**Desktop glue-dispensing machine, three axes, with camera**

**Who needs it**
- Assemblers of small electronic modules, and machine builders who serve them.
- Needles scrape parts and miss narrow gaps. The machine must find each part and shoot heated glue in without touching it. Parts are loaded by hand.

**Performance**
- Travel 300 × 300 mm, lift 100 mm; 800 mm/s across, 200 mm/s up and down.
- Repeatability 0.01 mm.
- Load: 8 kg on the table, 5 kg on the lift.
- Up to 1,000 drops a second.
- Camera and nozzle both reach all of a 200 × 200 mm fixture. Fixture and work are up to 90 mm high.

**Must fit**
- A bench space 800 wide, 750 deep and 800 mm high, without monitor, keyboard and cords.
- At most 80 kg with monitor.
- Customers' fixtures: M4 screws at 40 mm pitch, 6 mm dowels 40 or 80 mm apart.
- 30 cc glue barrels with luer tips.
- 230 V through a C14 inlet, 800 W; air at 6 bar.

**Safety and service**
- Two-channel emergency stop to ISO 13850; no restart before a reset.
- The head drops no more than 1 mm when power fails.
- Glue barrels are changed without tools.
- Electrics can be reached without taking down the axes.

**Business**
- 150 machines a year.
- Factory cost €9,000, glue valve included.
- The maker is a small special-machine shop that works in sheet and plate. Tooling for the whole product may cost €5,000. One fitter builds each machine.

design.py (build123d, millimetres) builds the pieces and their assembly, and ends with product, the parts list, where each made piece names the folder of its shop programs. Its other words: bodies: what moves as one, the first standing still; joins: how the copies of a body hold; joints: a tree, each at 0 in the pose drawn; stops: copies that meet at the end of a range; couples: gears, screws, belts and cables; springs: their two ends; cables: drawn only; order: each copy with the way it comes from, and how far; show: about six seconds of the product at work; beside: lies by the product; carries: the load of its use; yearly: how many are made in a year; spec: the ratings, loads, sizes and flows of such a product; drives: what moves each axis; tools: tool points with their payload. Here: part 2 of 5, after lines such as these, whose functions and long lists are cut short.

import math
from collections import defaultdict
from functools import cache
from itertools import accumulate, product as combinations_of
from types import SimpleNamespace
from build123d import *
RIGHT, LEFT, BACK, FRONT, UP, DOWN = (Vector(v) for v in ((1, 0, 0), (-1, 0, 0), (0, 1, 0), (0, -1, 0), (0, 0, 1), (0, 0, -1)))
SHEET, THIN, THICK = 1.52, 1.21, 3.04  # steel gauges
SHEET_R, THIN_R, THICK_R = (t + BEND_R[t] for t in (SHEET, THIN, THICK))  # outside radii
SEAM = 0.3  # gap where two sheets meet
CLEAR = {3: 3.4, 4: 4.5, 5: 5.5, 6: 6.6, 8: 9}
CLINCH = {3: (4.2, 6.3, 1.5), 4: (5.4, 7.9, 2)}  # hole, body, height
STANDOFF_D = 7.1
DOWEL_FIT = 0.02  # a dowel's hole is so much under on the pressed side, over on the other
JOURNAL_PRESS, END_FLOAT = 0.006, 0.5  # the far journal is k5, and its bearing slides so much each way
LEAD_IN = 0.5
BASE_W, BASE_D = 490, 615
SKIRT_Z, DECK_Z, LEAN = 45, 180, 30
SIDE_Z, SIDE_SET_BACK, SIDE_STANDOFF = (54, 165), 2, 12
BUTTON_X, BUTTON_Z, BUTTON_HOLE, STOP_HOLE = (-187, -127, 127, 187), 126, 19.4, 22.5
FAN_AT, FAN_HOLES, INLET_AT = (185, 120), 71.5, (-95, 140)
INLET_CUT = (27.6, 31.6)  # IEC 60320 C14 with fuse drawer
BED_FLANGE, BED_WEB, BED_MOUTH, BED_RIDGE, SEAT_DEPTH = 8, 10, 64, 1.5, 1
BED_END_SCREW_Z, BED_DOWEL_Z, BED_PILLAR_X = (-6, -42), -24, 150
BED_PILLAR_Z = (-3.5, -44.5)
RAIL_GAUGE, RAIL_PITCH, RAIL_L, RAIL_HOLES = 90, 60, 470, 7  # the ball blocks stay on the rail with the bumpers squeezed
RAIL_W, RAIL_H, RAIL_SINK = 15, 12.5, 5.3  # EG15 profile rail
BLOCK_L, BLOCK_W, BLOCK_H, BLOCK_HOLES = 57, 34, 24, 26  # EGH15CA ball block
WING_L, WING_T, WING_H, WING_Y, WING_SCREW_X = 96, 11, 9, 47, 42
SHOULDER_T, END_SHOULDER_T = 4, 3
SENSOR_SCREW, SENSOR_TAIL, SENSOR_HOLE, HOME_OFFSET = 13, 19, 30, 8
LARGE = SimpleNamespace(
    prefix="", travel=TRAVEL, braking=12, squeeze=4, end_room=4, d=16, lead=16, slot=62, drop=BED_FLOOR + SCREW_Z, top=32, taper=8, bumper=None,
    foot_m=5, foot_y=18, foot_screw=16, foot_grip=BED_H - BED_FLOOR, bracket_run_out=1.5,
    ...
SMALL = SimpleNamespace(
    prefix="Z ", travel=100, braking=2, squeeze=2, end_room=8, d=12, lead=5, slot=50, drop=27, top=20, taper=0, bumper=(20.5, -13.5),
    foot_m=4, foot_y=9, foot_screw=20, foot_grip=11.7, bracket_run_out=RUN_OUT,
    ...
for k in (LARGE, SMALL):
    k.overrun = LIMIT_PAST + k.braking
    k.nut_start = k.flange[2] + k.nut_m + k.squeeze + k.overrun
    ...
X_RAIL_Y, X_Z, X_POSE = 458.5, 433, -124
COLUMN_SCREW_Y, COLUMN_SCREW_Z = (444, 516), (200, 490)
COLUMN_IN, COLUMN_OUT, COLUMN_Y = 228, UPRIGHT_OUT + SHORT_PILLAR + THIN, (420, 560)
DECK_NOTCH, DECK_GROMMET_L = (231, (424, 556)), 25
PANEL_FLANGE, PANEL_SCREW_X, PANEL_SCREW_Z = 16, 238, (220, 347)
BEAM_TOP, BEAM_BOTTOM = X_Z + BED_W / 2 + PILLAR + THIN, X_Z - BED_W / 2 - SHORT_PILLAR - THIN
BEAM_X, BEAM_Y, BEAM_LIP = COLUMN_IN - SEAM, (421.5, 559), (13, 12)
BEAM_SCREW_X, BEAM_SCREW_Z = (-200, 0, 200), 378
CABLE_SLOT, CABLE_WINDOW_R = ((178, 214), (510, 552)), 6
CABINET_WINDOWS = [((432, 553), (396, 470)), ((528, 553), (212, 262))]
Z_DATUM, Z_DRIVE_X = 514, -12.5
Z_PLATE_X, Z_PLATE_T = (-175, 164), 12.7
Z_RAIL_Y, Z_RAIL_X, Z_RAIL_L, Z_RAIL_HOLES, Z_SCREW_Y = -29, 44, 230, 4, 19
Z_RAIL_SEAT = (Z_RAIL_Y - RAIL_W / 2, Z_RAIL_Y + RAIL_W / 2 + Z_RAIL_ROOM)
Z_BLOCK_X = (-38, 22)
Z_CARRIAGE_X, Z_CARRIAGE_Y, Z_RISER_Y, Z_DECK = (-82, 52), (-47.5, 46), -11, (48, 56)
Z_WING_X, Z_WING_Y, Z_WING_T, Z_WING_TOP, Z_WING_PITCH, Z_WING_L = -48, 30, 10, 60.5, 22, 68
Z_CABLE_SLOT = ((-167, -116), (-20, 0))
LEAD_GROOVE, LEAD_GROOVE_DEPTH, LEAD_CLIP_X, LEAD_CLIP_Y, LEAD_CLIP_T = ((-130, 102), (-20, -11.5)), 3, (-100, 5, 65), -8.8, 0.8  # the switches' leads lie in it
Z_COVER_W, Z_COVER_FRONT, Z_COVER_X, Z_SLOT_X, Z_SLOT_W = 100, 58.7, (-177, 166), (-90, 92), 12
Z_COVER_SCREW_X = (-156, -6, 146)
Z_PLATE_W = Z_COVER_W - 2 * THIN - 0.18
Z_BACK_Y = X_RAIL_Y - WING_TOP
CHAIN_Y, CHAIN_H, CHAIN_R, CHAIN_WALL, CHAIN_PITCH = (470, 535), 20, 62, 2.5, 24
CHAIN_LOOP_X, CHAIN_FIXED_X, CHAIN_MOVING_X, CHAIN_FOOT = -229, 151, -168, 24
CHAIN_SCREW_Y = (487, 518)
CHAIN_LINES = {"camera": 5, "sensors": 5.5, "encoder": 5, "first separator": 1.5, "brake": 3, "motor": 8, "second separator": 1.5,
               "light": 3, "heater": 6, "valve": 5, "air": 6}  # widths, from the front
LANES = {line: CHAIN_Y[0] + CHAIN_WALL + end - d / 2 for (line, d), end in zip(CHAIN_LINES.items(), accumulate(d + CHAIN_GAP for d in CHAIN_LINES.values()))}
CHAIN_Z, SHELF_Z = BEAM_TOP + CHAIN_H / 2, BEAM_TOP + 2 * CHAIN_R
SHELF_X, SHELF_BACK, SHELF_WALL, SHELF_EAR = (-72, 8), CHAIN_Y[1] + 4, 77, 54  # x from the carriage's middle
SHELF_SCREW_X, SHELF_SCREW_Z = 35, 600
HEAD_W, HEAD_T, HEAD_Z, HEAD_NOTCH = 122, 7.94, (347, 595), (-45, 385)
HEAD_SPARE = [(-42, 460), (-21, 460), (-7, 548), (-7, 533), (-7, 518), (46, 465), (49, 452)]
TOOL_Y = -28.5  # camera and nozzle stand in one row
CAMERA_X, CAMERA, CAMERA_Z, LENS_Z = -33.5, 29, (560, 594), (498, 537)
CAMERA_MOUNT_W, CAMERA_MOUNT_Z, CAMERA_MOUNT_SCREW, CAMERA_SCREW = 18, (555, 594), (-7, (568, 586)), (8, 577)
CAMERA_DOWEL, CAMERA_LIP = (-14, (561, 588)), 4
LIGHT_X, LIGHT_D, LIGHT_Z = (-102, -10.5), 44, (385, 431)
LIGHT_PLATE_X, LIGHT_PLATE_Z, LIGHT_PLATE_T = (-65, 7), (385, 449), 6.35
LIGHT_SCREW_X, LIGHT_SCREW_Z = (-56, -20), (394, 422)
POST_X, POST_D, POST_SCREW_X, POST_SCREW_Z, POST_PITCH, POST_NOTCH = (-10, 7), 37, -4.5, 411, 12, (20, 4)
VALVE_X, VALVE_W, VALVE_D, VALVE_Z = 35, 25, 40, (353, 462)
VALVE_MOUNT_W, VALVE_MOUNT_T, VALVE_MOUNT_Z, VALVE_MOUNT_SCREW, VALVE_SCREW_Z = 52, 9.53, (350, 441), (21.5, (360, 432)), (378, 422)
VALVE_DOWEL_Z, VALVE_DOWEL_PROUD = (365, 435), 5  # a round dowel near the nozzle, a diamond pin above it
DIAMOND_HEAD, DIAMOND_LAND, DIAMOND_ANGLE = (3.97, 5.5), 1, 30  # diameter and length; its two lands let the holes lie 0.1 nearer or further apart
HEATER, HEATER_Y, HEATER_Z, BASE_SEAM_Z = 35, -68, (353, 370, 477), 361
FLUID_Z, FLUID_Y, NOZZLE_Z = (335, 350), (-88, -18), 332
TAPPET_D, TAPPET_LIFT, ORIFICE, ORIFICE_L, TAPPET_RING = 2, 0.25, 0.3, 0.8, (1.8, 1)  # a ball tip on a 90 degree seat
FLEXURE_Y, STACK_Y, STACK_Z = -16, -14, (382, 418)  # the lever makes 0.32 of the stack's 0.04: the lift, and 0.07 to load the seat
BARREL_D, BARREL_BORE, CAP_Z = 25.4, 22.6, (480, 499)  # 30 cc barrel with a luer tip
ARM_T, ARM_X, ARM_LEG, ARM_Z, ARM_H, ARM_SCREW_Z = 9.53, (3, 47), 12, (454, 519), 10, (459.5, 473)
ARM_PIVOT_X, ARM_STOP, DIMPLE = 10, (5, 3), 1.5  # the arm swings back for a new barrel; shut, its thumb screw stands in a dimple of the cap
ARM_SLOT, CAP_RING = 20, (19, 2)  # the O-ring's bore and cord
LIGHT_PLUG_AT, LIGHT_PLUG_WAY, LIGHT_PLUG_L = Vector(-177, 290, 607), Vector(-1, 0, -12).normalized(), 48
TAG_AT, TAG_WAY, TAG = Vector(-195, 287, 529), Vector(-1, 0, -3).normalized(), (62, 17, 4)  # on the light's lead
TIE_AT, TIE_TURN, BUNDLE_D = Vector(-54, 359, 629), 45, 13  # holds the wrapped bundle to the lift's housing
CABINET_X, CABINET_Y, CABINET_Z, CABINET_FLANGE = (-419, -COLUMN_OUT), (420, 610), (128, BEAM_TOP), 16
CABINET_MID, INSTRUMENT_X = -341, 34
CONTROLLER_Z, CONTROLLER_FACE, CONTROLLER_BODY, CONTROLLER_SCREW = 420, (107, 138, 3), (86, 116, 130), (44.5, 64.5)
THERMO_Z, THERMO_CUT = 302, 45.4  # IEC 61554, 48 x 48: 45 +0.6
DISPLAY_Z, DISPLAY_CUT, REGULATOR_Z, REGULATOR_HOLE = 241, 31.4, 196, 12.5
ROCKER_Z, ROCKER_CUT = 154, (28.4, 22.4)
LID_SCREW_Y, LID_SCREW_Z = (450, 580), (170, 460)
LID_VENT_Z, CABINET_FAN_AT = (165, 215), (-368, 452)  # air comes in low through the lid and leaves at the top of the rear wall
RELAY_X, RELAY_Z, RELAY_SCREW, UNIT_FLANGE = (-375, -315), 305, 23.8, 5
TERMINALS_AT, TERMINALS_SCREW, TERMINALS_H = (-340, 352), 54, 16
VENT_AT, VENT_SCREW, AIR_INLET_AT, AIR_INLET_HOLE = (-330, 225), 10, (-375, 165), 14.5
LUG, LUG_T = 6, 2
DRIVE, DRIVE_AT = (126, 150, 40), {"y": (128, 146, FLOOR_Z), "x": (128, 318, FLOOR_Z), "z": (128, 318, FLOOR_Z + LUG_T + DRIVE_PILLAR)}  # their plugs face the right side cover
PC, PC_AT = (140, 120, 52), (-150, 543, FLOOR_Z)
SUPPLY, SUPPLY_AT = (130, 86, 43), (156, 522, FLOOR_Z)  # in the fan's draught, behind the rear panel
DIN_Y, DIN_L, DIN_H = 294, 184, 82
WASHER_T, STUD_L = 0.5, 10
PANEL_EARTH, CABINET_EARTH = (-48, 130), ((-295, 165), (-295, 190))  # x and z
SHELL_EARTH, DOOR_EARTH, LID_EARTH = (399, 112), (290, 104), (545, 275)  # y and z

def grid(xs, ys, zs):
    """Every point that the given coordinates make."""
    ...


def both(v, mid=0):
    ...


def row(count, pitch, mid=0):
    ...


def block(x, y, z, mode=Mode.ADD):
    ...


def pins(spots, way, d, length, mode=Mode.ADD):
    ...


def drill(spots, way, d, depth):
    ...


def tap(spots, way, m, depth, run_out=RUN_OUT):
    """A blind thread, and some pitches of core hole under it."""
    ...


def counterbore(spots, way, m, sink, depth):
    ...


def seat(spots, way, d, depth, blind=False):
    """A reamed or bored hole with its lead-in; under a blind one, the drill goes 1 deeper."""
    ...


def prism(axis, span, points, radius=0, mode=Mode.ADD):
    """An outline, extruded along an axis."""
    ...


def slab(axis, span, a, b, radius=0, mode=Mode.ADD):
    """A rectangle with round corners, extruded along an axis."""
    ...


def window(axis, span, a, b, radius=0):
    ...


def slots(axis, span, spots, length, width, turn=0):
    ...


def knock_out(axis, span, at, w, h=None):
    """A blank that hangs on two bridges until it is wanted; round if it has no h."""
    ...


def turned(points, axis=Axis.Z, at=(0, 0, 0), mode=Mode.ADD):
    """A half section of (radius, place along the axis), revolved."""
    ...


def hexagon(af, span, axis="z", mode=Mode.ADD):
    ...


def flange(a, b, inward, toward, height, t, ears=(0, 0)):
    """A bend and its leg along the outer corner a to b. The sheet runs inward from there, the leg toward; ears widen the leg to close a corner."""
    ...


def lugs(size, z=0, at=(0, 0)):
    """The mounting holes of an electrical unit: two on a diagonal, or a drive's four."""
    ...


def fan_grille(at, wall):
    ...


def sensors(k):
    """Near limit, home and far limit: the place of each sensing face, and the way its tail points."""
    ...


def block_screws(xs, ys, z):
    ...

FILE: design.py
@cache
def make_beam_hood():
    (front, rear), top = BEAM_Y, (BEAM_TOP - THIN, BEAM_TOP)
    with BuildPart() as hood:
        block(both(BEAM_X), (front + THIN_R, rear - THIN_R), top)
        flange((-BEAM_X, front, BEAM_TOP), (BEAM_X, front, BEAM_TOP), BACK, DOWN, BEAM_LIP[0], THIN)
        flange((-BEAM_X, rear, BEAM_TOP), (BEAM_X, rear, BEAM_TOP), FRONT, DOWN, BEAM_TOP - BEAM_BOTTOM, THIN)
        drill(grid(both(BED_PILLAR_X), X_RAIL_Y - BED_PILLAR_Z[0], BEAM_TOP), DOWN, CLEAR[5], THIN)
        drill(grid(CHAIN_FIXED_X - CHAIN_FOOT / 2, CHAIN_SCREW_Y, BEAM_TOP), DOWN, CLINCH[4][0], THIN)
        drill(grid(BEAM_SCREW_X, rear, BEAM_SCREW_Z), FRONT, CLEAR[4], THIN)
        window("z", top, *CABLE_SLOT, CABLE_WINDOW_R)
    return hood.part


@cache
def make_beam_tray():
    front, rear = BEAM_Y[0], BEAM_Y[1] - THIN
    with BuildPart() as tray:
        block(both(BEAM_X), (front + THIN_R, rear - THIN_R), (BEAM_BOTTOM, BEAM_BOTTOM + THIN))
        flange((-BEAM_X, front, BEAM_BOTTOM), (BEAM_X, front, BEAM_BOTTOM), BACK, UP, BEAM_LIP[1], THIN)
        flange((-BEAM_X, rear, BEAM_BOTTOM), (BEAM_X, rear, BEAM_BOTTOM), FRONT, UP, 19, THIN)
        drill(grid(both(BED_PILLAR_X), X_RAIL_Y - BED_PILLAR_Z[1], BEAM_BOTTOM), UP, CLEAR[5], THIN)
        drill(grid(BEAM_SCREW_X, rear, BEAM_SCREW_Z), FRONT, CLINCH[4][0], THIN)
    return tray.part


def column_cover(windows=()):
    (front, rear), x, low, high = COLUMN_Y, COLUMN_OUT, SIDE_Z[1] + SEAM, BEAM_TOP - THIN_R
    with BuildPart() as cover:
        block((x - THIN, x), (front + THIN_R, rear - THIN_R), (low, high))
        for y, inward in ((front, BACK), (rear, FRONT)):
            flange((x, y, low), (x, y, high), inward, LEFT, x - COLUMN_IN, THIN, (0, THIN_R))
            drill(grid(PANEL_SCREW_X, y, PANEL_SCREW_Z), inward, CLEAR[4], THIN)
        flange((x, front + THIN_R, BEAM_TOP), (x, rear - THIN_R, BEAM_TOP), DOWN, LEFT, x - COLUMN_IN, THIN, (1, 1))
        block((COLUMN_IN, BASE_W / 2 + SEAM), COLUMN_Y, (low, DECK_Z + SEAM), Mode.SUBTRACT)  # steps over the deck
        drill(grid(x, COLUMN_SCREW_Y, COLUMN_SCREW_Z), LEFT, CLEAR[5], THIN)
        for y, z in windows:
            window("x", (x - THIN, x), y, z, CABLE_WINDOW_R)
    return cover.part


@cache
def make_right_column():
    return column_cover()


@cache
def make_left_column():
    with BuildPart() as cover:
        add(mirror(column_cover(CABINET_WINDOWS), Plane.YZ, mode=Mode.PRIVATE))
    return cover.part


@cache
def make_column_panel():  # y from the column's middle
    w, low, high = (COLUMN_Y[1] - COLUMN_Y[0]) / 2 - THIN, DECK_Z + SEAM, BEAM_BOTTOM - SEAM
    with BuildPart() as panel:
        block((COLUMN_IN, COLUMN_IN + THIN), both(w - THIN_R), (low, high))
        for inward in (BACK, FRONT):
            y = -inward.Y * w
            flange((COLUMN_IN, y, low), (COLUMN_IN, y, high), inward, RIGHT, PANEL_FLANGE + 2, THIN)
            drill(grid(PANEL_SCREW_X, y, PANEL_SCREW_Z), inward, CLINCH[4][0], THIN)
    return panel.part


# ---------------------------------------------------------------- Lift
Z_PLATE_Z = (SEAT_DEPTH - Z_PLATE_T, SEAT_DEPTH)
Z_MOUNT_X = both(WING_Y, Z_DATUM - X_Z)


@cache
def make_z_plate():
    k, (back, face) = SMALL, Z_PLATE_Z
    with BuildPart() as plate:
        slab("z", Z_PLATE_Z, Z_PLATE_X, both(Z_PLATE_W / 2), 2)
        block(Z_PLATE_X, Z_RAIL_SEAT, (0, face), Mode.SUBTRACT)
        block(Z_PLATE_X, both(k.slot / 2, Z_SCREW_Y), (0, face), Mode.SUBTRACT)  # locates the bearing blocks
        window("z", Z_PLATE_Z, *Z_CABLE_SLOT, 7)
        window("z", (face - LEAD_GROOVE_DEPTH, face), *LEAD_GROOVE, 4)
        drill(grid(LEAD_CLIP_X, LEAD_CLIP_Y, face), DOWN, 3, Z_PLATE_T)
        drill(grid(Z_DRIVE_X + k.block_x[0], Z_SCREW_Y, face), DOWN, 5 - DOWEL_FIT, Z_PLATE_T)
        counterbore(grid(Z_MOUNT_X, both(WING_SCREW_X), face), DOWN, 5, 6.5, Z_PLATE_T)
        drill(grid(Z_MOUNT_X, 0, face), DOWN, 5 + DOWEL_FIT, Z_PLATE_T)
        drill(grid(row(Z_RAIL_HOLES, RAIL_PITCH, Z_RAIL_X), Z_RAIL_Y, face) + grid(Z_DATUM - SHELF_SCREW_Z, both(SHELF_SCREW_X), face), DOWN, 4, Z_PLATE_T)
        drill(grid([Z_DRIVE_X + x for x in k.block_x], both(k.foot_y, Z_SCREW_Y), face), DOWN, CLEAR[k.foot_m], Z_PLATE_T)
        drill([Vector(Z_DRIVE_X + x + tail * SENSOR_SCREW, Z_SCREW_Y + y, face) for x, y, tail in sensors(k)], DOWN, 3, Z_PLATE_T)
        for way in (BACK, FRONT):
            tap(grid(Z_COVER_SCREW_X, -way.Y * Z_PLATE_W / 2, (back + face) / 2), way, 3, 6.5)
    return plate.part


@cache
def make_z_carriage():
    with BuildPart() as carriage:
        slab("z", (BLOCK_H, Z_DECK[1]), Z_CARRIAGE_X, Z_CARRIAGE_Y, 2)
        block(Z_CARRIAGE_X, (Z_RISER_Y, Z_CARRIAGE_Y[1]), (BLOCK_H, Z_DECK[0]), Mode.SUBTRACT)  # passes over the screw and its motor
        for y in both(Z_WING_Y):
            slab("z", (Z_DECK[1], Z_WING_TOP), both(Z_WING_L / 2 - 2, Z_WING_X), both(Z_WING_T / 2, y), 2)
        counterbore(block_screws(Z_BLOCK_X, [Z_RAIL_Y], Z_DECK[1]), DOWN, 4, 6.5, Z_DECK[1] - BLOCK_H)
        counterbore(grid([Z_DRIVE_X + SMALL.nut_start + x for x in SMALL.bracket_x], both(SMALL.bracket_y, Z_SCREW_Y), Z_DECK[1]), DOWN, 4, 4.2, Z_DECK[1] - Z_DECK[0])
        tap(grid(both(Z_WING_PITCH, Z_WING_X), -Z_WING_Y, Z_WING_TOP), DOWN, 5, 11)
        drill(grid(both(Z_WING_PITCH, Z_WING_X), Z_WING_Y, Z_WING_TOP), DOWN, 5, Z_WING_TOP - Z_DECK[0])
        seat(grid(Z_WING_X, both(Z_WING_Y), Z_WING_TOP), DOWN, 5 - DOWEL_FIT, 7, True)
    return carriage.part


@cache
def make_z_housing():
    w, face, ends = Z_COVER_W / 2, Z_COVER_FRONT, (Z_COVER_X[0] + THIN_R, Z_COVER_X[1] - THIN_R)
    depth = face - Z_PLATE_Z[0]
    with BuildPart() as housing:
        block(ends, both(w - THIN_R), (face - THIN, face))
        for way in (BACK, FRONT):
            y = -way.Y * w
            flange((ends[0], y, face), (ends[1], y, face), way, DOWN, depth, THIN, (1, 1))
            drill(grid(Z_COVER_SCREW_X, y, sum(Z_PLATE_Z) / 2), way, CLEAR[3], THIN)
        for x, way in zip(Z_COVER_X, (RIGHT, LEFT)):
            flange((x, THIN_R - w, face), (x, w - THIN_R, face), way, DOWN, depth, THIN, (THIN_R, THIN_R))
        for y in both(Z_WING_Y):
            window("z", (face - THIN, face), Z_SLOT_X, both(Z_SLOT_W / 2, y), 1)
    return housing.part


@cache
def make_chain_bracket():  # x from the carriage's middle
    (left, right), front = SHELF_X, Z_BACK_Y
    with BuildPart() as bracket:
        block(SHELF_X, (front + THICK_R, SHELF_BACK), (SHELF_Z - THICK, SHELF_Z))
        flange((left, front, SHELF_Z), (right, front, SHELF_Z), BACK, DOWN, SHELF_WALL, THICK, (0, SHELF_EAR))
        drill(grid(both(SMALL.foot_y, Z_SCREW_Y), front, Z_DATUM - Z_DRIVE_X - SMALL.block_x[2]), BACK, 9, THICK)  # clears the motor bracket's screws
        drill(grid(both(SHELF_SCREW_X), front, SHELF_SCREW_Z), BACK, CLEAR[4], THICK)
        drill(grid(CHAIN_MOVING_X - CHAIN_FOOT / 2 - X_POSE, CHAIN_SCREW_Y, SHELF_Z), DOWN, CLINCH[4][0], THICK)
    return bracket.part


# ---------------------------------------------------------------- Head
WING_Z = Z_DATUM - Z_WING_X
POST_M3_Z = both(POST_PITCH, POST_SCREW_Z)
VALVE_BACK = -VALVE_MOUNT_T


@cache
def make_head_plate():
    w, (low, top), (x, z) = HEAD_W / 2, HEAD_Z, HEAD_NOTCH
    with BuildPart() as plate:
        prism("y", (0, HEAD_T), [(x, low), (w, low), (w, top), (-w, top), (-w, z), (x, z)])
        fillet([e for e in plate.edges().filter_by(Axis.Y) if e.center().Z > top - 1 or (e.center() - Vector(x, HEAD_T / 2, z)).length < 1], 6)
        counterbore(grid(both(Z_WING_Y), 0, both(Z_WING_PITCH, WING_Z)), BACK, 5, 5.2, HEAD_T)
        drill(grid(both(Z_WING_Y), 0, WING_Z), BACK, 5 + DOWEL_FIT, HEAD_T)
        drill(grid(CAMERA_MOUNT_SCREW[0], 0, CAMERA_MOUNT_SCREW[1]) + grid(POST_SCREW_X, 0, POST_SCREW_Z) + [Vector(x, 0, z) for x, z in HEAD_SPARE]
              + grid(both(VALVE_MOUNT_SCREW[0], VALVE_X), 0, VALVE_MOUNT_SCREW[1]), BACK, 4, HEAD_T)
        drill(grid(POST_SCREW_X, 0, POST_M3_Z), BACK, 3, HEAD_T)
        seat(grid(CAMERA_DOWEL[0], 0, CAMERA_DOWEL[1]) + grid(VALVE_X, 0, VALVE_DOWEL_Z), BACK, 4 + DOWEL_FIT, HEAD_T)
    return plate.part


@cache
def make_camera_mount():
    left, front = CAMERA_X + CAMERA / 2, TOOL_Y - CAMERA / 2
    with BuildPart() as mount:
        slab("x", (left - CAMERA_LIP, left + CAMERA_MOUNT_W), (front, 0), CAMERA_MOUNT_Z, 1)
        block((left - CAMERA_LIP, left), (front, front + CAMERA), CAMERA_MOUNT_Z, Mode.SUBTRACT)  # the camera's back is set against the lip
        seat(grid(CAMERA_DOWEL[0], 0, CAMERA_DOWEL[1]), FRONT, 4 - DOWEL_FIT, 6)
        counterbore(grid(CAMERA_MOUNT_SCREW[0], front, CAMERA_MOUNT_SCREW[1]), BACK, 4, 4.5, -front)
        counterbore(grid(left + CAMERA_MOUNT_W, both(CAMERA_SCREW[0], TOOL_Y), CAMERA_SCREW[1]), LEFT, 3, 3.2, CAMERA_MOUNT_W)
    return mount.part


@cache
def make_light_plate():
    with BuildPart() as plate:
        slab("y", (-LIGHT_PLATE_T, 0), LIGHT_PLATE_X, LIGHT_PLATE_Z, 1)
        counterbore(grid(LIGHT_SCREW_X, 0, LIGHT_SCREW_Z), FRONT, 3, 3.3, LIGHT_PLATE_T)
        drill(grid(POST_SCREW_X, 0, POST_SCREW_Z), FRONT, CLEAR[4], LIGHT_PLATE_T)
        drill(grid(POST_SCREW_X, 0, POST_M3_Z), FRONT, CLEAR[3], LIGHT_PLATE_T)
    return plate.part


@cache
def make_light_post():
    front = -LIGHT_PLATE_T - POST_D
    with BuildPart() as post:
        slab("y", (front, -LIGHT_PLATE_T), POST_X, LIGHT_Z, 1)
        window("y", (front, front + POST_NOTCH[1]), both(5, POST_X[1]), both(POST_NOTCH[0] / 2, POST_SCREW_Z), 2.5)
        drill(grid(POST_SCREW_X, front, POST_SCREW_Z), BACK, CLEAR[4], POST_D)
        counterbore(grid(POST_SCREW_X, front, POST_M3_Z), BACK, 3, 4.5, POST_D)
    return post.part


@cache
def make_valve_mount():  # x from the valve's middle
    with BuildPart() as mount:
        slab("y", (VALVE_BACK, 0), both(VALVE_MOUNT_W / 2), VALVE_MOUNT_Z, 2)
        drill(grid(both(VALVE_MOUNT_SCREW[0]), VALVE_BACK, VALVE_MOUNT_SCREW[1]), BACK, CLEAR[4], VALVE_MOUNT_T)
        counterbore(grid(0, 0, VALVE_SCREW_Z), FRONT, 4, 4.2, VALVE_MOUNT_T)
        drill(grid(0, 0, VALVE_DOWEL_Z), FRONT, 4 - DOWEL_FIT, VALVE_MOUNT_T)  # each pin locates both the valve and the head plate
    return mount.part


@cache
def make_barrel_post():  # y from the barrel's axis
    left, low, top, t = ARM_X[0], ARM_Z[0], ARM_Z[1] - ARM_H, both(ARM_T / 2)
    with BuildPart() as post:
        block((left, left + ARM_LEG), t, (low, top))
        fillet(post.edges().filter_by(Axis.Y).group_by(Axis.Z)[0], 1)
        slots("y", t, [(left + ARM_LEG / 2, ARM_SCREW_Z[0] + (ARM_SLOT - CLEAR[4]) / 2)], ARM_SLOT, CLEAR[4], 90)  # its lower end takes the barrel's air pressure
        slots("y", t, [(left + ARM_LEG / 2, 487.5)], 13, 3.6, 90)
        block((left, ARM_PIVOT_X - ARM_T / 2), (t[1], t[1] + ARM_STOP[0]), (top - 10, top + ARM_STOP[1]))  # stops the arm both shut and open
        tap(grid(ARM_PIVOT_X, 0, top), DOWN, 5, 11)
    return post.part


@cache
def make_barrel_arm():  # y from the barrel's axis
    top, t = ARM_Z[1], both(ARM_T / 2)
    with BuildPart() as arm:
        block(ARM_X, t, (top - ARM_H, top))
        fillet(arm.edges().filter_by(Axis.Y).group_by(Axis.X)[-1], 3.5)
        slots("y", t, [(22, top - ARM_H / 2)], 11, 3.6)
        seat(grid(ARM_PIVOT_X, 0, top), DOWN, 6 + DOWEL_FIT, ARM_H)
        drill(grid(VALVE_X, 0, top), DOWN, 5, ARM_H)
    return arm.part


# ---------------------------------------------------------------- Cabinet
INSTRUMENTS_X = both(INSTRUMENT_X, CABINET_MID)
LID_SCREW_X = CABINET_X[1] - 10
LID_SIDE_Y = (CABINET_Y[0] + 10, CABINET_Y[1] - 10)


@cache
def make_cabinet():
    left, right, (front, rear) = CABINET_X[0] + THIN, CABINET_X[1], CABINET_Y
    low, top = CABINET_Z[0] + THIN, CABINET_Z[1] - THIN
    face, z = (front, front + THIN), (low + THIN_R, top - THIN_R)
    with BuildPart() as cabinet:
        block((right - THIN, right), (front + THIN_R, rear - THIN_R), z)
        for y, inward in ((front, BACK), (rear, FRONT)):
            flange((right, y, z[0]), (right, y, z[1]), inward, LEFT, right - left - THIN_R, THIN, (THIN_R - SEAM, THIN_R - SEAM))
            flange((left, y, z[0]), (left, y, z[1]), RIGHT, inward, CABINET_FLANGE + 1, THIN)
        for height, inward in ((low, UP), (top, DOWN)):
            flange((right, front + 2 * THIN_R, height), (right, rear - 2 * THIN_R, height), inward, LEFT, CABINET_FLANGE + 1, THIN)
            drill(grid(LID_SCREW_X, LID_SCREW_Y, height), inward, CLINCH[3][0], THIN)
        drill(grid(left, LID_SIDE_Y, LID_SCREW_Z), RIGHT, CLINCH[3][0], THIN)
        drill(grid(right, COLUMN_SCREW_Y, COLUMN_SCREW_Z), LEFT, CLEAR[5], THIN)
        for y, height in CABINET_WINDOWS:
            window("x", (right - THIN, right), y, height, CABLE_WINDOW_R)
        window("y", face, both(CONTROLLER_BODY[0] / 2 + LEAD_IN, CABINET_MID), both(CONTROLLER_BODY[1] / 2 + LEAD_IN, CONTROLLER_Z), 1)
        drill(grid(both(CONTROLLER_SCREW[0], CABINET_MID), front, both(CONTROLLER_SCREW[1], CONTROLLER_Z)), BACK, CLINCH[3][0], THIN)
        for x in INSTRUMENTS_X:
            window("y", face, both(THERMO_CUT / 2, x), both(THERMO_CUT / 2, THERMO_Z), 0.6)
        knock_out("y", face, (INSTRUMENTS_X[0], DISPLAY_Z), DISPLAY_CUT, DISPLAY_CUT)
        knock_out("y", face, (INSTRUMENTS_X[0], REGULATOR_Z), REGULATOR_HOLE)
        window("y", face, both(DISPLAY_CUT / 2, INSTRUMENTS_X[1]), both(DISPLAY_CUT / 2, DISPLAY_Z), 0.6)
        drill(grid(INSTRUMENTS_X[1], front, REGULATOR_Z), BACK, REGULATOR_HOLE, THIN)
        window("y", face, both(ROCKER_CUT[0] / 2, CABINET_MID), both(ROCKER_CUT[1] / 2, ROCKER_Z), 0.6)
        drill(grid(RELAY_X, rear, both(RELAY_SCREW, RELAY_Z)) + grid(both(VENT_SCREW, VENT_AT[0]), rear, VENT_AT[1]), FRONT, CLEAR[4], THIN)
        drill(grid(both(TERMINALS_SCREW, TERMINALS_AT[0]), rear, TERMINALS_AT[1]), FRONT, CLEAR[4], THIN)
        drill([Vector(x, rear, height) for x, height in CABINET_EARTH], FRONT, 4, THIN)
        fan_grille(CABINET_FAN_AT, (rear - THIN, rear))
        drill(grid(AIR_INLET_AT[0], rear, AIR_INLET_AT[1]), FRONT, AIR_INLET_HOLE, THIN)
    return cabinet.part


@cache
def make_cabinet_lid():
    (left, right), (front, rear), (low, top) = CABINET_X, CABINET_Y, CABINET_Z
    with BuildPart() as lid:
        block((left, left + THIN), CABINET_Y, (low + THIN_R, top - THIN_R))
        for z, inward in ((low, UP), (top, DOWN)):
            flange((left, front, z), (left, rear, z), inward, RIGHT, right - left - SEAM, THIN)
            drill(grid(LID_SCREW_X, LID_SCREW_Y, z), inward, CLEAR[3], THIN)
        drill(grid(left, LID_SIDE_Y, LID_SCREW_Z), RIGHT, CLEAR[3], THIN)
        drill(grid(left, *LID_EARTH), RIGHT, 4, THIN)
        slots("x", (left, left + THIN), [(y, z) for y in row(12, 12, (front + rear) / 2) for z in LID_VENT_Z], 40, 5, 90)  # vents
    return lid.part


# ---------------------------------------------------------------- Bought: fasteners
CAP_HEADS = {3: (5.5, 2.5), 4: (7, 3), 5: (8.5, 4), 6: (10, 5), 8: (13, 6)}  # ISO 4762: head, key
BUTTON_HEADS = {3: (5.7, 1.65, 2), 4: (7.6, 2.2, 2.5), 5: (9.5, 2.75, 3)}  # ISO 7380: head, height, key
PILLAR_STUD = 6


def shank(m, length):
    tip = min(0.12 * m, 0.6)
    return [(0, -length), (m / 2 - tip, -length), (m / 2, tip - length), (m / 2, 0)]


@cache
def make_cap_screw(m, length):
    d, key = CAP_HEADS[m]
    with BuildPart() as screw:
        turned(shank(m, length) + [(d / 2, 0), (d / 2, 0.9 * m), (0.45 * d, m), (0, m)])
        hexagon(key, (0.45 * m, m), mode=Mode.SUBTRACT)
    return screw.part


@cache
def make_button_screw(m, length):
    d, h, key = BUTTON_HEADS[m]
    with BuildPart() as screw:
        turned(shank(m, length) + [(d / 2, 0), (d / 2, 0.15 * h), (0.45 * d, 0.4 * h), (0.35 * d, 0.72 * h), (0.22 * d, h), (0, h)])
        hexagon(key, (0.35 * h, h), mode=Mode.SUBTRACT)
    return screw.part


@cache
def make_nut(m, af, height):
    with BuildPart() as nut:
        hexagon(af, (0, height))
        edge = min(0.06 * af, height / 4)
        turned([(m / 2, 0), (af / 2, 0), (0.58 * af, edge), (0.58 * af, height - edge), (af / 2, height), (m / 2, height)], mode=Mode.INTERSECT)
    return nut.part


@cache
def make_stud(m, length):
    with BuildPart() as stud:
        turned(shank(m, length) + [(0, 0)])
    return stud.part


@cache
def make_clinch_stud():
    with BuildPart() as stud:
        turned([(0, 0), (2, 0), (2, STUD_L - 0.48), (1.55, STUD_L), (0, STUD_L)])
    return stud.part


@cache
def make_shoulder_screw():  # ISO 7379, 6 x 10, M5; z from the shoulder's end
    with BuildPart() as screw:
        turned(shank(5, 9.5) + [(2.985, 0), (2.985, ARM_H + 0.1), (5, ARM_H + 0.1), (5, ARM_H + 4.1), (4.5, ARM_H + 4.6), (0, ARM_H + 4.6)])
        hexagon(3, (ARM_H + 2, ARM_H + 4.6), mode=Mode.SUBTRACT)
    return screw.part


@cache
def make_dowel(d, length):
    with BuildPart() as dowel:
        turned([(0, 0), (d / 2 - LEAD_IN, 0), (d / 2, LEAD_IN), (d / 2, length - LEAD_IN), (d / 2 - LEAD_IN, length), (0, length)])
    return dowel.part

@cache
def make_diamond_pin(d, length):  # z from the tip of its head; the lands lie on x
    r, head = DIAMOND_HEAD[0] / 2, DIAMOND_HEAD[1]
    ridge = DIAMOND_LAND / 2 + math.sqrt(r ** 2 - (DIAMOND_LAND / 2) ** 2) * math.tan(math.radians(DIAMOND_ANGLE))
    corner = ridge / math.tan(math.radians(DIAMOND_ANGLE))
    with BuildPart() as pin:
        turned([(0, 0), (r - LEAD_IN, 0), (r, LEAD_IN), (r, head), (0, head)])
        prism("z", (0, head), [(corner, 0), (0, ridge), (-corner, 0), (0, -ridge)], mode=Mode.INTERSECT)
        turned([(0, head), (d / 2, head), (d / 2, length - LEAD_IN), (d / 2 - LEAD_IN, length), (0, length)])
    return pin.part


@cache
def make_clinch_nut(m):
    hole, d, h = CLINCH[m]
    with BuildPart() as nut:
        turned([(m / 2, -0.9), (hole / 2, -0.9), (hole / 2, 0), (d / 2, 0), (d / 2, h), (m / 2, h)])
    return nut.part


@cache
def make_toothed_washer():  # DIN 6798 A 4.3
    with BuildPart() as washer:
        turned([(2.15, 0), (4, 0), (4, WASHER_T), (2.15, WASHER_T)])
    return washer.part


@cache
def make_grommet(opening, t):
    """A rubber edge round an opening in sheet of the thickness t."""
    a, b = ((high - low) / 2 for low, high in opening)
    with BuildPart() as grommet:
        for span, more in (((-t - 1, -t), 1.5), ((-t, 0), 0), ((0, 1.5), 3)):
            slab("z", span, both(a + more), both(b + more), CABLE_WINDOW_R + more)
        window("z", (-t - 1, 1.5), both(a - 1.5), both(b - 1.5), CABLE_WINDOW_R - 1.5)
    return grommet.part


@cache
def make_deck_grommet():
    """A rubber edge on the deck's notch, where the cables rise into a column; x out from that edge, z from the deck's top."""
    with BuildPart() as grommet:
        prism("y", both(DECK_GROMMET_L / 2), [(1, 1), (-1.5, 1), (-1.5, 0), (0, 0), (0, -SHEET), (-4, -SHEET), (-4, -SHEET - 1), (1, -SHEET - 1)])
    return grommet.part


@cache
def make_standoff():
    with BuildPart() as standoff:
        turned([(2, 0), (STANDOFF_D / 2, 0), (STANDOFF_D / 2, SIDE_STANDOFF), (2, SIDE_STANDOFF)])
    return standoff.part


def pillar_threads(length):
    """The length of a pillar's stud, and the depth of its own thread."""
    return PILLAR_STUD if length < 20 else 10, min(length - 1.2, 10)


@cache
def make_pillar(m, length):
    stud, depth = pillar_threads(length)
    with BuildPart() as pillar:
        hexagon(m + 2.5 if m == 3 else m + 3, (0, length))
        turned(shank(m, stud) + [(0, 0)])
        drill(grid(0, 0, length), DOWN, m, depth)
    return pillar.part


@cache
def make_lead_clip():  # lies across the groove in the lift's plate
    with BuildPart() as clip:
        slab("z", (0, LEAD_CLIP_T), both(3.5), (LEAD_GROOVE[1][0] - LEAD_CLIP_Y - LEAD_IN, 2.8), 1.5)
        drill(grid(0, 0, 0), UP, 3.2, LEAD_CLIP_T)
    return clip.part


# ---------------------------------------------------------------- Bought: guides and drives
def rail_section(play=0):
    w = RAIL_W / 2 + play
    half = [(w, 0), (w, 3.5), (w - 2, 5.5), (w - 2, 7.5), (w, 9.5), (w, RAIL_H + play)]
    return half + [(-y, z) for y, z in reversed(half)]


@cache
def make_rail(length, holes):
    with BuildPart() as rail:
        prism("x", both(length / 2), rail_section())
        counterbore(grid(row(holes, RAIL_PITCH), 0, RAIL_H), DOWN, 4, RAIL_SINK, RAIL_H)
    return rail.part


@cache
def make_ball_block():
    with BuildPart() as runner:
        slab("x", both(20), both(BLOCK_W / 2), (4.5, BLOCK_H), 1)
        slab("x", both(BLOCK_L / 2), both(BLOCK_W / 2 - 0.5), (5, BLOCK_H - 1), 1)  # end caps and wipers
        prism("x", both(BLOCK_L / 2), rail_section(0.04), mode=Mode.SUBTRACT)
        drill(block_screws([0], [0], BLOCK_H), DOWN, 4, 6)
    return runner.part


def drive_size(prefix):
    return SMALL if prefix else LARGE


@cache
def make_ball_screw(prefix=""):
    k = drive_size(prefix)
    tip, thread, far = -k.fixed_t - k.end_l, -k.fixed_t - k.locknut[1] - 1, k.far_x
    journal, collar, end = k.bearing[0] / 2, (k.end_bearing[1] - 1) / 2, (k.end_bearing[0] + JOURNAL_PRESS) / 2
    last = far + k.end_bearing[3] + 1.5
    with BuildPart() as screw:
        turned([(0, tip), (k.end_d / 2 - LEAD_IN, tip), (k.end_d / 2, tip + LEAD_IN), (k.end_d / 2, thread), (journal - LEAD_IN, thread), (journal, thread + LEAD_IN),
                (journal, -SHOULDER_T), (k.d / 2, -SHOULDER_T), (k.d / 2, far - 3), (collar, far - 2), (collar, far), (end, far), (end, last - LEAD_IN), (end - LEAD_IN, last), (0, last)], Axis.X)
    return screw.part


@cache
def make_ball_nut(prefix=""):
    k = drive_size(prefix)
    d, flats, t = k.flange
    with BuildPart() as nut:
        turned([(k.d / 2 + 0.05, -t), (d / 2, -t), (d / 2, 0), (k.nut[0] / 2, 0), (k.nut[0] / 2, k.nut[1] - LEAD_IN), (k.nut[0] / 2 - LEAD_IN, k.nut[1]), (k.d / 2 + 0.05, k.nut[1])], Axis.X)
        block((-t, k.nut[1]), both(d), both(flats / 2), Mode.INTERSECT)
        drill(grid(-t, both(k.nut_holes[0]), both(k.nut_holes[1])), RIGHT, CLEAR[k.nut_m], t)
    return nut.part


@cache
def make_bearing_ring(size, outer):
    bore, inner, d, width = size
    r0, r1 = (inner / 2 + 0.25, d / 2) if outer else (bore / 2, inner / 2)
    with BuildPart() as ring:
        turned([(r0, 0), (r1 - 0.3 * outer, 0), (r1, 0.3), (r1, width - 0.3), (r1 - 0.3 * outer, width), (r0, width)])
    return ring.part


@cache
def make_locknut(prefix=""):
    k = drive_size(prefix)
    with BuildPart() as nut:
        hexagon(k.locknut[0], (THICK + LEAD_IN, k.locknut[1]))
        pins(grid(0, 0, 0), UP, k.bearing[1] - LEAD_IN, THICK + LEAD_IN)
        drill(grid(0, 0, 0), UP, k.bearing[0], k.locknut[1])
    return nut.part


def clamp_screws(k):
    return grid((-k.hub_l / 2, k.hub_l / 2 - k.coupling[1]), k.clamp[3], k.clamp[2])


@cache
def make_coupling(prefix=""):
    k = drive_size(prefix)
    d, length = k.coupling
    near, far = -k.hub_l, k.hub_l - length  # the disc packs between the hubs stand clear of the motor's shaft, so that they can flex
    with BuildPart() as coupling:
        turned([(k.end_d / 2, 0), (d / 2, 0), (d / 2, near), (d / 2 - 2, near), (d / 2 - 2, far), (d / 2, far), (d / 2, -length),
                (k.shaft[0] / 2, -length), (k.shaft[0] / 2, far), (k.disc_bore / 2, far), (k.disc_bore / 2, near), (k.end_d / 2, near)], Axis.X)
        for p in clamp_screws(k):  # each hub is slit, and a screw draws it shut
            block(both(k.hub_l / 2, p.X), both(LEAD_IN), (0, d / 2), Mode.SUBTRACT)
            drill([p], BACK, CAP_HEADS[k.clamp[0]][0] + 0.3, d / 2)
            drill([p], FRONT, CLEAR[k.clamp[0]], p.Y)
            drill([p], FRONT, k.clamp[0], d)
    return coupling.part


@cache
def make_motor(prefix=""):
    k = drive_size(prefix)
    (side, length), hole = k.motor, k.motor_hole
    with BuildPart() as motor:
        slab("x", (-length, 0), both(side / 2), both(side / 2), 4)
        turned([(0, 0), (k.pilot / 2, 0), (k.pilot / 2, 2.5), (k.pilot / 2 - LEAD_IN, 3), (0, 3)], Axis.X)
        for p in grid(0, both(hole + 3), both(hole + 3)):
            window("x", (-length, -k.motor_flange), both(k.motor_m + 3, p.Y), both(k.motor_m + 3, p.Z), k.motor_m)
        drill(grid(0, both(hole), both(hole)), LEFT, CLEAR[k.motor_m], k.motor_flange)
        turned([(0, 3), (k.shaft[0] / 2 + 0.05, 3), (k.shaft[0] / 2 + 0.05, -11.9), (side / 4 + 0.5, -11.9), (side / 4 + 0.5, -50.1), (0, -50.1)], Axis.X, mode=Mode.SUBTRACT)
        for x in k.sockets.values():
            slab("z", (-side / 2 - 11, -side / 2), both(6, x), both(8), 1.5)
    return motor.part


@cache
def make_motor_rotor(prefix=""):
    k = drive_size(prefix)
    (d, length), r = k.shaft, k.motor[0] / 4
    with BuildPart() as rotor:
        turned([(0, length), (d / 2 - LEAD_IN, length), (d / 2, length - LEAD_IN), (d / 2, -12), (r, -12), (r, -50), (0, -50)], Axis.X)
    return rotor.part


@cache
def make_sensor():
    with BuildPart() as sensor:
        block((-4, SENSOR_TAIL), both(4), (0, 7.4))
        block(both(3.5, SENSOR_SCREW), both(4), (4, 7.4), Mode.SUBTRACT)
        drill(grid(SENSOR_SCREW, 0, 0), UP, CLEAR[3], 4)
    return sensor.part


@cache
def make_bumper(d, length):
    with BuildPart() as bumper:
        turned(shank(4, PILLAR_STUD) + [(d / 2, 0), (d / 2, length - 1), (d / 2 - 1, length), (0, length)])
    return bumper.part


def chain_links(pivots, y, height, foot, clear_z=0):
    """Links from pivot to pivot: two side plates, their cross bars and separators above clear_z, and an end bracket that stands at the foot."""
    places = [(Location((a + b) / 2, math.degrees(math.atan2((b - a).Y, (b - a).X))), (b - a).length) for a, b in zip(pivots, pivots[1:])]
    with BuildSketch(Plane.XZ.offset(-y[0]), mode=Mode.PRIVATE) as side:
        for place, length in places:
            with Locations(place):
                SlotCenterToCenter(length, height)
        with Locations((foot.X + CHAIN_FOOT / 2, foot.Y + CHAIN_H / 2)):
            Rectangle(CHAIN_FOOT, CHAIN_H)
        with Locations(*pivots):
            Circle(2, mode=Mode.SUBTRACT)
    with BuildSketch(Plane.XZ.offset(-y[0]), mode=Mode.PRIVATE) as bars:
        for place, length in places:
            for bar in (place * Pos(0, v) for v in both((height - CHAIN_WALL) / 2)):
                if bar.position.Y > clear_z:
                    with Locations(bar):
                        Rectangle(length - 6, CHAIN_WALL)
    for line in ("first separator", "second separator"):  # keep the motor's cable from the signal cables
        with BuildSketch(Plane.XZ.offset(CHAIN_LINES[line] / 2 - LANES[line]), mode=Mode.PRIVATE) as posts:
            with Locations(*[place for place, _ in places if place.position.Y - height / 2 > clear_z]):
                Rectangle(8, height - CHAIN_WALL)
        extrude(posts.sketch, CHAIN_LINES[line], dir=BACK)
    extrude(side.sketch, CHAIN_WALL, dir=BACK)
    extrude(side.sketch.moved(Pos(0, y[1] - y[0], 0)), CHAIN_WALL, dir=FRONT)
    extrude(bars.sketch, y[1] - y[0], dir=BACK)
    block((foot.X + 2, foot.X + CHAIN_FOOT), y, (foot.Y, foot.Y + CHAIN_WALL))
    for v in row(10, 6, sum(y) / 2):
        block(both(5, foot.X + CHAIN_FOOT + 5), both(1.5, v), (foot.Y, foot.Y + CHAIN_WALL))
    drill(grid(foot.X + CHAIN_FOOT / 2, CHAIN_SCREW_Y, foot.Y), UP, CLEAR[4], CHAIN_WALL)


@cache
def make_chain_run():  # the part of the cable chain that lies on the beam
    first = CHAIN_FIXED_X - CHAIN_FOOT
    links = round((first - CHAIN_LOOP_X) / CHAIN_PITCH)
    with BuildPart() as run:
        chain_links([Vector(first + (CHAIN_LOOP_X - first) * i / links, CHAIN_Z) for i in range(links + 1)], CHAIN_Y, CHAIN_H, Vector(first, BEAM_TOP))
    return run.part


@cache
def make_chain_loop():
    last, links, wider = CHAIN_MOVING_X - CHAIN_FOOT, 8, CHAIN_WALL + SEAM
    pivots = [Vector(CHAIN_LOOP_X - CHAIN_R * math.sin(math.pi * i / links), CHAIN_Z + CHAIN_R * (1 - math.cos(math.pi * i / links))) for i in range(links + 1)]
    pivots += [Vector(x, CHAIN_Z + 2 * CHAIN_R) for x in ((CHAIN_LOOP_X + last) / 2, last)]
    with BuildPart() as loop:
        chain_links(pivots, (CHAIN_Y[0] - wider, CHAIN_Y[1] + wider), CHAIN_H - 1, Vector(last, SHELF_Z), BEAM_TOP + CHAIN_H + 6)
    return loop.part


@cache
def make_connector(d, length, bore):
    """One half of an in-line plug, from its cable's end to its mouth."""
    with BuildPart() as half:
        turned([(bore / 2, 0), (max(0.36 * d, bore / 2 + 0.8), 0), (d / 2, 0.2 * length), (d / 2, 0.5 * length), (0.44 * d, 0.5 * length), (0.44 * d, 0.6 * length),
                (d / 2, 0.6 * length), (d / 2, length), (bore / 2, length)])
    return half.part


@cache
def make_light_plug():  # a pair of latching housings
    with BuildPart() as plug:
        slab("z", (0, LIGHT_PLUG_L), both(4.5), both(3.5), 0.5)
        slab("z", (0.25 * LIGHT_PLUG_L, 0.65 * LIGHT_PLUG_L), both(5.5), both(4.5), 0.5)
        for z in row(4, 3, 0.4 * LIGHT_PLUG_L):
            block(both(5.5), (-4.5, -4), both(0.5, z), Mode.SUBTRACT)
        drill(grid(0, 0, 0), UP, 3.1, LIGHT_PLUG_L)
    return plug.part


@cache
def make_lead_tag():  # the lead is threaded through both its ends
    length, width, t = TAG
    with BuildPart() as tag:
        slab("y", both(t / 2), both(width / 2), (0, length), width / 2 - LEAD_IN)
        slots("y", both(t / 2), [(0, length / 2)], length - 14, 3.1, 90)
        drill(grid(0, 0, 0), UP, 3.1, length)
    return tag.part


@cache
def make_tie_mount():  # z out of the wall to which it is stuck
    reach, r = TIE_AT.X - X_POSE - Z_COVER_W / 2, BUNDLE_D / 2
    with BuildPart() as mount:
        slab("z", (0, 1.5), both(10), both(10), 2)
        slab("z", (1.5, 4), both(5), both(5), 1)
        with BuildSketch(Plane.XZ.rotated((0, 0, TIE_TURN)), mode=Mode.PRIVATE) as loop:
            for more, mode in ((1.2, Mode.ADD), (0, Mode.SUBTRACT)):
                SlotCenterPoint((0, (reach + r + 4) / 2), (0, reach), 2 * (r + more), mode=mode)
            with Locations((0, reach + r + 2.5)):
                Rectangle(5, 4)
        extrude(loop.sketch, 1.8, both=True)
    return mount.part


# ---------------------------------------------------------------- Bought: panel units, with z out of the panel
def snap_body(w, h, depth, t):
    """A body through a cut-out of w x h, with a barb behind the panel on each side."""
    slab("z", (-depth, 0), both(w / 2 - SEAM), both(h / 2 - SEAM), 1)
    for s in (-1, 1):
        prism("y", both(h / 5), [(s * (w / 2 - 1), -t - 0.02), (s * (w / 2 + 0.6), -t - 0.02), (s * (w / 2 - SEAM), -t - 5), (s * (w / 2 - 1), -t - 5)])


@cache
def make_push_button():
    with BuildPart() as button:
        turned([(0, -30), (8, -30), (8, -16), (9.5, -16), (9.5, 0), (11, 0), (11, 0.8), (9.5, 2), (7.5, 2), (7.5, 0.5), (6.5, 0.5), (6.5, 2), (4, 2.6), (0, 2.8)])
    return button.part


@cache
def make_stop_button():
    with BuildPart() as stop:
        turned([(0, -34), (10, -34), (10, -12), (11, -12), (11, 2), (14.5, 2), (14.5, 9), (8, 10), (8, 15), (16, 16), (16, 23), (14, 25.5), (8, 27), (0, 27.5)])
        with PolarLocations(16.6, 12):
            with Locations((0, 0, 20)):
                Cylinder(1.4, 12, mode=Mode.SUBTRACT)
    return stop.part


@cache
def make_stop_guard():
    with BuildPart() as guard:
        turned([(STOP_HOLE / 2, 0), (20, 0), (21, 1), (21, 21), (20, 22), (18.5, 22), (18, 2), (STOP_HOLE / 2, 2)])
        with Locations(Location((0, 0, 17), 155)):  # finger gaps
            Box(50, 22, 14, mode=Mode.SUBTRACT)
    return guard.part


@cache
def make_rocker_body():
    with BuildPart() as body:
        slab("z", (0, 2), both(15.5), both(12.5), 1)
        snap_body(*ROCKER_CUT, 22, THIN)
        block(both(12), both(9), (-3, 2), Mode.SUBTRACT)
    return body.part


@cache
def make_rocker():
    with BuildPart() as rocker:
        prism("y", both(8.8), [(-11.8, -3), (11.8, -3), (11.8, 2.5), (0, 3), (-11.8, 7)])
    return rocker.part


@cache
def make_thermo_controller():
    with BuildPart() as unit:
        slab("z", (0, 6), both(24), both(24), 2.5)
        snap_body(THERMO_CUT, THERMO_CUT, 64, THIN)
        window("z", (5.4, 6), (-20, 14), (-11, 20), 1)
        for p in grid(row(5, 8.6), -17, 0) + grid(19, (-6, 4, 14), 0):
            slab("z", (6, 6.8), both(2.8, p.X), both(2.4, p.Y), 1)
    return unit.part


@cache
def make_pressure_display():
    with BuildPart() as unit:
        slab("z", (0, 8), both(17.5), both(17.5), 2)
        snap_body(DISPLAY_CUT, DISPLAY_CUT, 28, THIN)
        block(both(12.5), (-5, 12), (7, 8), Mode.SUBTRACT)
        for x in row(3, 8.5):
            slab("z", (8, 9), both(3.5, x), (-12, -8), 1)
    return unit.part


@cache
def make_screen(w, h, radius=0):
    with BuildPart() as screen:
        slab("z", (0, 1), both(w / 2), both(h / 2), radius)
    return screen.part


KNOB_FLAT = 1.5


@cache
def make_regulator():  # its stem goes through the panel from behind
    with BuildPart() as regulator:
        slab("z", (-50, -THIN), both(17.5), both(17.5), 3)
        turned([(0, -THIN), (6, -THIN), (6, 6), (3, 6), (3, 20), (0, 20)])
        block((KNOB_FLAT, 3), both(3), (8, 20), Mode.SUBTRACT)
    return regulator.part


@cache
def make_regulator_knob():
    with BuildPart() as knob:
        turned([(2.97, 9), (13, 9), (13, 22), (11, 24), (9, 24), (9, 23), (7.5, 23), (7.5, 24), (0, 24), (0, 20), (2.97, 20)])
        block((KNOB_FLAT, 3), both(3), (9, 20))
        with PolarLocations(13.6, 12):
            with Locations((0, 0, 16)):
                Cylinder(1.4, 18, mode=Mode.SUBTRACT)
    return knob.part


CONTROLLER_SCREEN, CONTROLLER_KEYS = (18.5, 81, 68), (34, -38)


@cache
def make_jet_controller():
    (w, h, t), (y, screen_w, screen_h) = CONTROLLER_FACE, CONTROLLER_SCREEN
    with BuildPart() as unit:
        slab("z", (0, t), both(w / 2), both(h / 2), 3)
        for s in (-1, 1):
            prism("z", (0, t), [(-38, s * h / 2), (-33, s * (h / 2 - 5)), (33, s * (h / 2 - 5)), (38, s * h / 2)], mode=Mode.SUBTRACT)
        slab("z", (-CONTROLLER_BODY[2], 0), both(CONTROLLER_BODY[0] / 2), both(CONTROLLER_BODY[1] / 2), 2)
        window("z", (t - 2, t), both(screen_w / 2), both(screen_h / 2, y), 6)
        drill(grid(both(CONTROLLER_SCREW[0]), both(CONTROLLER_SCREW[1]), 0), UP, CLEAR[3], t)
        drill(grid(both(14.5), CONTROLLER_KEYS[1], t), DOWN, 3, 2)
    return unit.part


@cache
def make_controller_bezel():
    _, w, h = CONTROLLER_SCREEN
    with BuildPart() as bezel:
        slab("z", (0, 3), both(w / 2), both(h / 2), 6)
        window("z", (1, 3), both(w / 2 - 4.5), both(h / 2 - 4.5), 2)
    return bezel.part


@cache
def make_key():
    with BuildPart() as key:
        slab("z", (0, 3), both(6), both(6), 1.5)
    return key.part


@cache
def make_inlet():
    with BuildPart() as inlet:
        slab("z", (0, 3), both(15.5), both(17.5), 2)
        snap_body(*INLET_CUT, 24, SHEET)
        prism("z", (-14, 3), [(-12, -3), (12, -3), (12, 8), (7, 13), (-7, 13), (-12, 8)], mode=Mode.SUBTRACT)
        for x, y in ((-7, 3), (7, 3), (0, 7)):
            block(both(1, x), both(2, y), (-14, -1))
        window("z", (2, 3), both(10), (-14, -7), 1)
    return inlet.part


@cache
def make_fan():
    with BuildPart() as fan:
        slab("z", (0, 25), both(40), both(40), 4)
        drill(grid(0, 0, 0), UP, 76, 25)
        pins(grid(0, 0, 0), UP, 32, 23)
        with Locations((0, 0, 1.5)):
            Box(78, 4, 3)
            Box(4, 78, 3)
        with Locations(*[Rot(0, 0, 360 * i / 7) * Pos(25, 0, 14) * Rot(35, 0, 0) for i in range(7)]):
            Box(22, 18, 1.2)
        drill(grid(both(FAN_HOLES / 2), both(FAN_HOLES / 2), 0), UP, CLEAR[4], 25)
    return fan.part


@cache
def make_solid_state_relay():
    with BuildPart() as relay:
        slab("z", (0, 23), both(22.5), both(29), 2)
        for p in grid(both(13), both(21), 0):
            block(both(6, p.X), both(6, p.Y), (23, 26))
        for y in both(RELAY_SCREW + 2):
            block(both(6), both(8, y), (UNIT_FLANGE, 23), Mode.SUBTRACT)
        drill(grid(0, both(RELAY_SCREW), 0), UP, CLEAR[4], UNIT_FLANGE)
    return relay.part


@cache
def make_terminal_strip():
    with BuildPart() as strip:
        slab("z", (0, UNIT_FLANGE), both(TERMINALS_SCREW + 6), both(9), 2)
        block(both(TERMINALS_SCREW - 7), both(9), (UNIT_FLANGE, TERMINALS_H))
        drill(grid(row(12, 7.5), both(6), TERMINALS_H), DOWN, 3.5, 3)
        drill(grid(both(TERMINALS_SCREW), 0, 0), UP, CLEAR[4], UNIT_FLANGE)
    return strip.part


@cache
def make_vent_valve():
    with BuildPart() as valve:
        slab("z", (0, 22), both(16), both(12), 1)
        slab("z", (2, 20), both(9), (12, 42), 3)
        pins(grid(both(8), 0, 22), UP, 10, 8)
        drill(grid(both(VENT_SCREW), 0, 0), UP, 4, 9)
    return valve.part


@cache
def make_air_filter():  # with a bulkhead stem through the rear wall
    with BuildPart() as unit:
        turned([(0, -62), (5, -62), (5, -52), (12, -52), (12, -THIN), (7, -THIN), (7, 14), (4, 14), (4, 2), (0, 2)])
    return unit.part


# ---------------------------------------------------------------- Bought: electrics on the base plate
DRIVE_PLUGS = {"mains": -60, "motor": -33, "stop": -6, "control": 21, "encoder": 48}


def case(size):
    """A sheet case with its mounting lugs."""
    length, width, height = size
    slab("z", (0, height), both(length / 2), both(width / 2), 2)
    for p in lugs(size):
        slab("z", (0, LUG_T), both(LUG, p.X), sorted((math.copysign(width / 2 - 1, p.Y), p.Y + math.copysign(LUG - 1, p.Y))))
    drill(lugs(size), UP, CLEAR[4], LUG_T)


@cache
def make_servo_drive():
    length, width, height = DRIVE
    with BuildPart() as drive:
        case(DRIVE)
        for y in row(12, 11):
            block((-length / 2, 10), both(3, y), (height - 12, height), Mode.SUBTRACT)  # heat sink
        for y in DRIVE_PLUGS.values():
            block((length / 2, length / 2 + 8), both(11, y), both(7, height / 2))
    return drive.part


@cache
def make_computer():
    length, width, height = PC
    with BuildPart() as pc:
        case(PC)
        for x in row(11, 12):
            block(both(3, x), both(width / 2), (height - 10, height), Mode.SUBTRACT)
        for p in grid(row(5, 22), 0, (18, 30)):
            block(both(7, p.X), (width / 2 - 9, width / 2), both(3, p.Z), Mode.SUBTRACT)
    return pc.part


@cache
def make_terminal_case(size):
    """A unit with a row of plugs along the top of two sides."""
    length, width, height = size
    with BuildPart() as unit:
        case(size)
        for y in both(width / 2 - 8):
            block(both(length / 2 - 8), both(5, y), (height, height + 8))
    return unit.part


@cache
def make_power_supply():
    length, width, height = SUPPLY
    with BuildPart() as supply:
        add(make_terminal_case(SUPPLY))
        for x in row(13, 9):  # vents
            block(both(2, x), both(width / 2 - 18), (height - 2, height), Mode.SUBTRACT)
    return supply.part


@cache
def make_din_rail():  # EN 60715, 35 x 7.5
    half = [(13.5, 0), (13.5, 6.5), (17.5, 6.5), (17.5, 7.5), (12.5, 7.5), (12.5, 1)]
    with BuildPart() as rail:
        prism("x", both(DIN_L / 2), half + [(-y, z) for y, z in reversed(half)])
        drill(grid(both(DIN_L / 2 - 10), 0, 0), UP, CLEAR[4], 1)
    return rail.part


@cache
def make_din_unit(width, shoulder, height):
    half = [(17.52, 7.5), (17.52, 6.48), (17, 6.48), (17.6, 4), (19.5, 4), (19.5, 7.5), (DIN_H / 2, 7.5), (DIN_H / 2, shoulder), (22.5, shoulder), (22.5, height)]
    with BuildPart() as unit:
        prism("x", both(width / 2), half + [(-y, z) for y, z in reversed(half)])
        block(both(width / 2 - 4), both(5), (height, height + 5))
        drill(grid(both(width / 4), both(27), shoulder), DOWN, 6, 4)
    return unit.part


@cache
def make_earth_lug():
    with BuildPart() as lug:
        turned([(CLEAR[4] / 2, 0), (4.5, 0), (4.5, 1), (CLEAR[4] / 2, 1)])
        block((-16, -3.5), both(2), (0, 1))
        block((-16, -8), both(2), (0, 5))
    return lug.part


# ---------------------------------------------------------------- Bought: the head's units; x and y from the nozzle's, the barrel's or the camera's axis
BARREL_Y = HEATER_Y - TOOL_Y
VALVE_REAR = VALVE_BACK - TOOL_Y
GLUE_Z = sum(FLUID_Z) / 2
CAP_PORT_Z, CAP_RING_Z = 492, CAP_Z[0] - 4
SEAT_APEX = NOZZLE_Z + ORIFICE_L - ORIFICE / 2
BALL_Z = SEAT_APEX + TAPPET_D / 2 / math.sin(math.radians(45)) + TAPPET_LIFT
LEVER_FLOOR, TAPPET_TOP, TAPPET_SPRING_Z, RING_ROOM = 366, 368, (356, 365), 1.3
HEATER_LUG = (ARM_X[0] - VALVE_X, -HEATER / 2)


def seam(z, x, y, radius):
    """The line round a block where two of its parts meet."""
    window("z", both(SEAM, z), x, y)
    slab("z", both(SEAM, z), (x[0] + SEAM, x[1] - SEAM), (y[0] + SEAM, y[1] - SEAM), radius)


@cache
def make_valve_body():
    (low, top), outline = VALVE_Z, (both(VALVE_W / 2), (VALVE_REAR - VALVE_D, VALVE_REAR), 1.5)
    with BuildPart() as body:
        slab("z", VALVE_Z, *outline)
        seam(BASE_SEAM_Z, *outline)
        pins(grid(0, 0, low), DOWN, 12, low - FLUID_Z[1])
        pins(grid(both(7), -8, top), UP, 8, 8)
        block(both(6), (FLEXURE_Y - 2, 6), (LEVER_FLOOR, STACK_Z[1]), Mode.SUBTRACT)
        drill(grid(0, 0, FLUID_Z[1]), UP, TAPPET_D + 0.1, LEVER_FLOOR - FLUID_Z[1])
        drill(grid(0, 0, TAPPET_SPRING_Z[0]), UP, 7, LEVER_FLOOR - TAPPET_SPRING_Z[0])
        drill(grid(0, 0, (low + FLUID_Z[1]) / 2), BACK, 1.5, 6)  # glue that passes a worn seal weeps out here
        drill(grid(0, VALVE_REAR, VALVE_SCREW_Z), FRONT, 4, 8)
        drill(grid(0, VALVE_REAR, VALVE_DOWEL_Z), FRONT, 4 + DOWEL_FIT, 6)
    return body.part


@cache
def make_piezo_stack():
    with BuildPart() as stack:
        block(both(3.5), both(3.5, STACK_Y), STACK_Z)
        pins(grid(0, STACK_Y, STACK_Z[0]), DOWN, 2, 1)
    return stack.part


@cache
def make_valve_lever():  # it rocks on a flexure that stands on the cavity's floor
    y, floor, top = FLEXURE_Y, LEVER_FLOOR, STACK_Z[0] - 1
    with BuildPart() as lever:
        block(both(3.5), both(2, y), (floor, floor + 2))
        block(both(3.5), both(0.4, y), (floor + 2, floor + 5))
        prism("x", both(3.5), [(y - 1.5, floor + 5), (-4, floor + 5), (-1, TAPPET_TOP), (1, TAPPET_TOP), (2, floor + 6), (STACK_Y + 3, top), (y - 1.5, top)])
    return lever.part
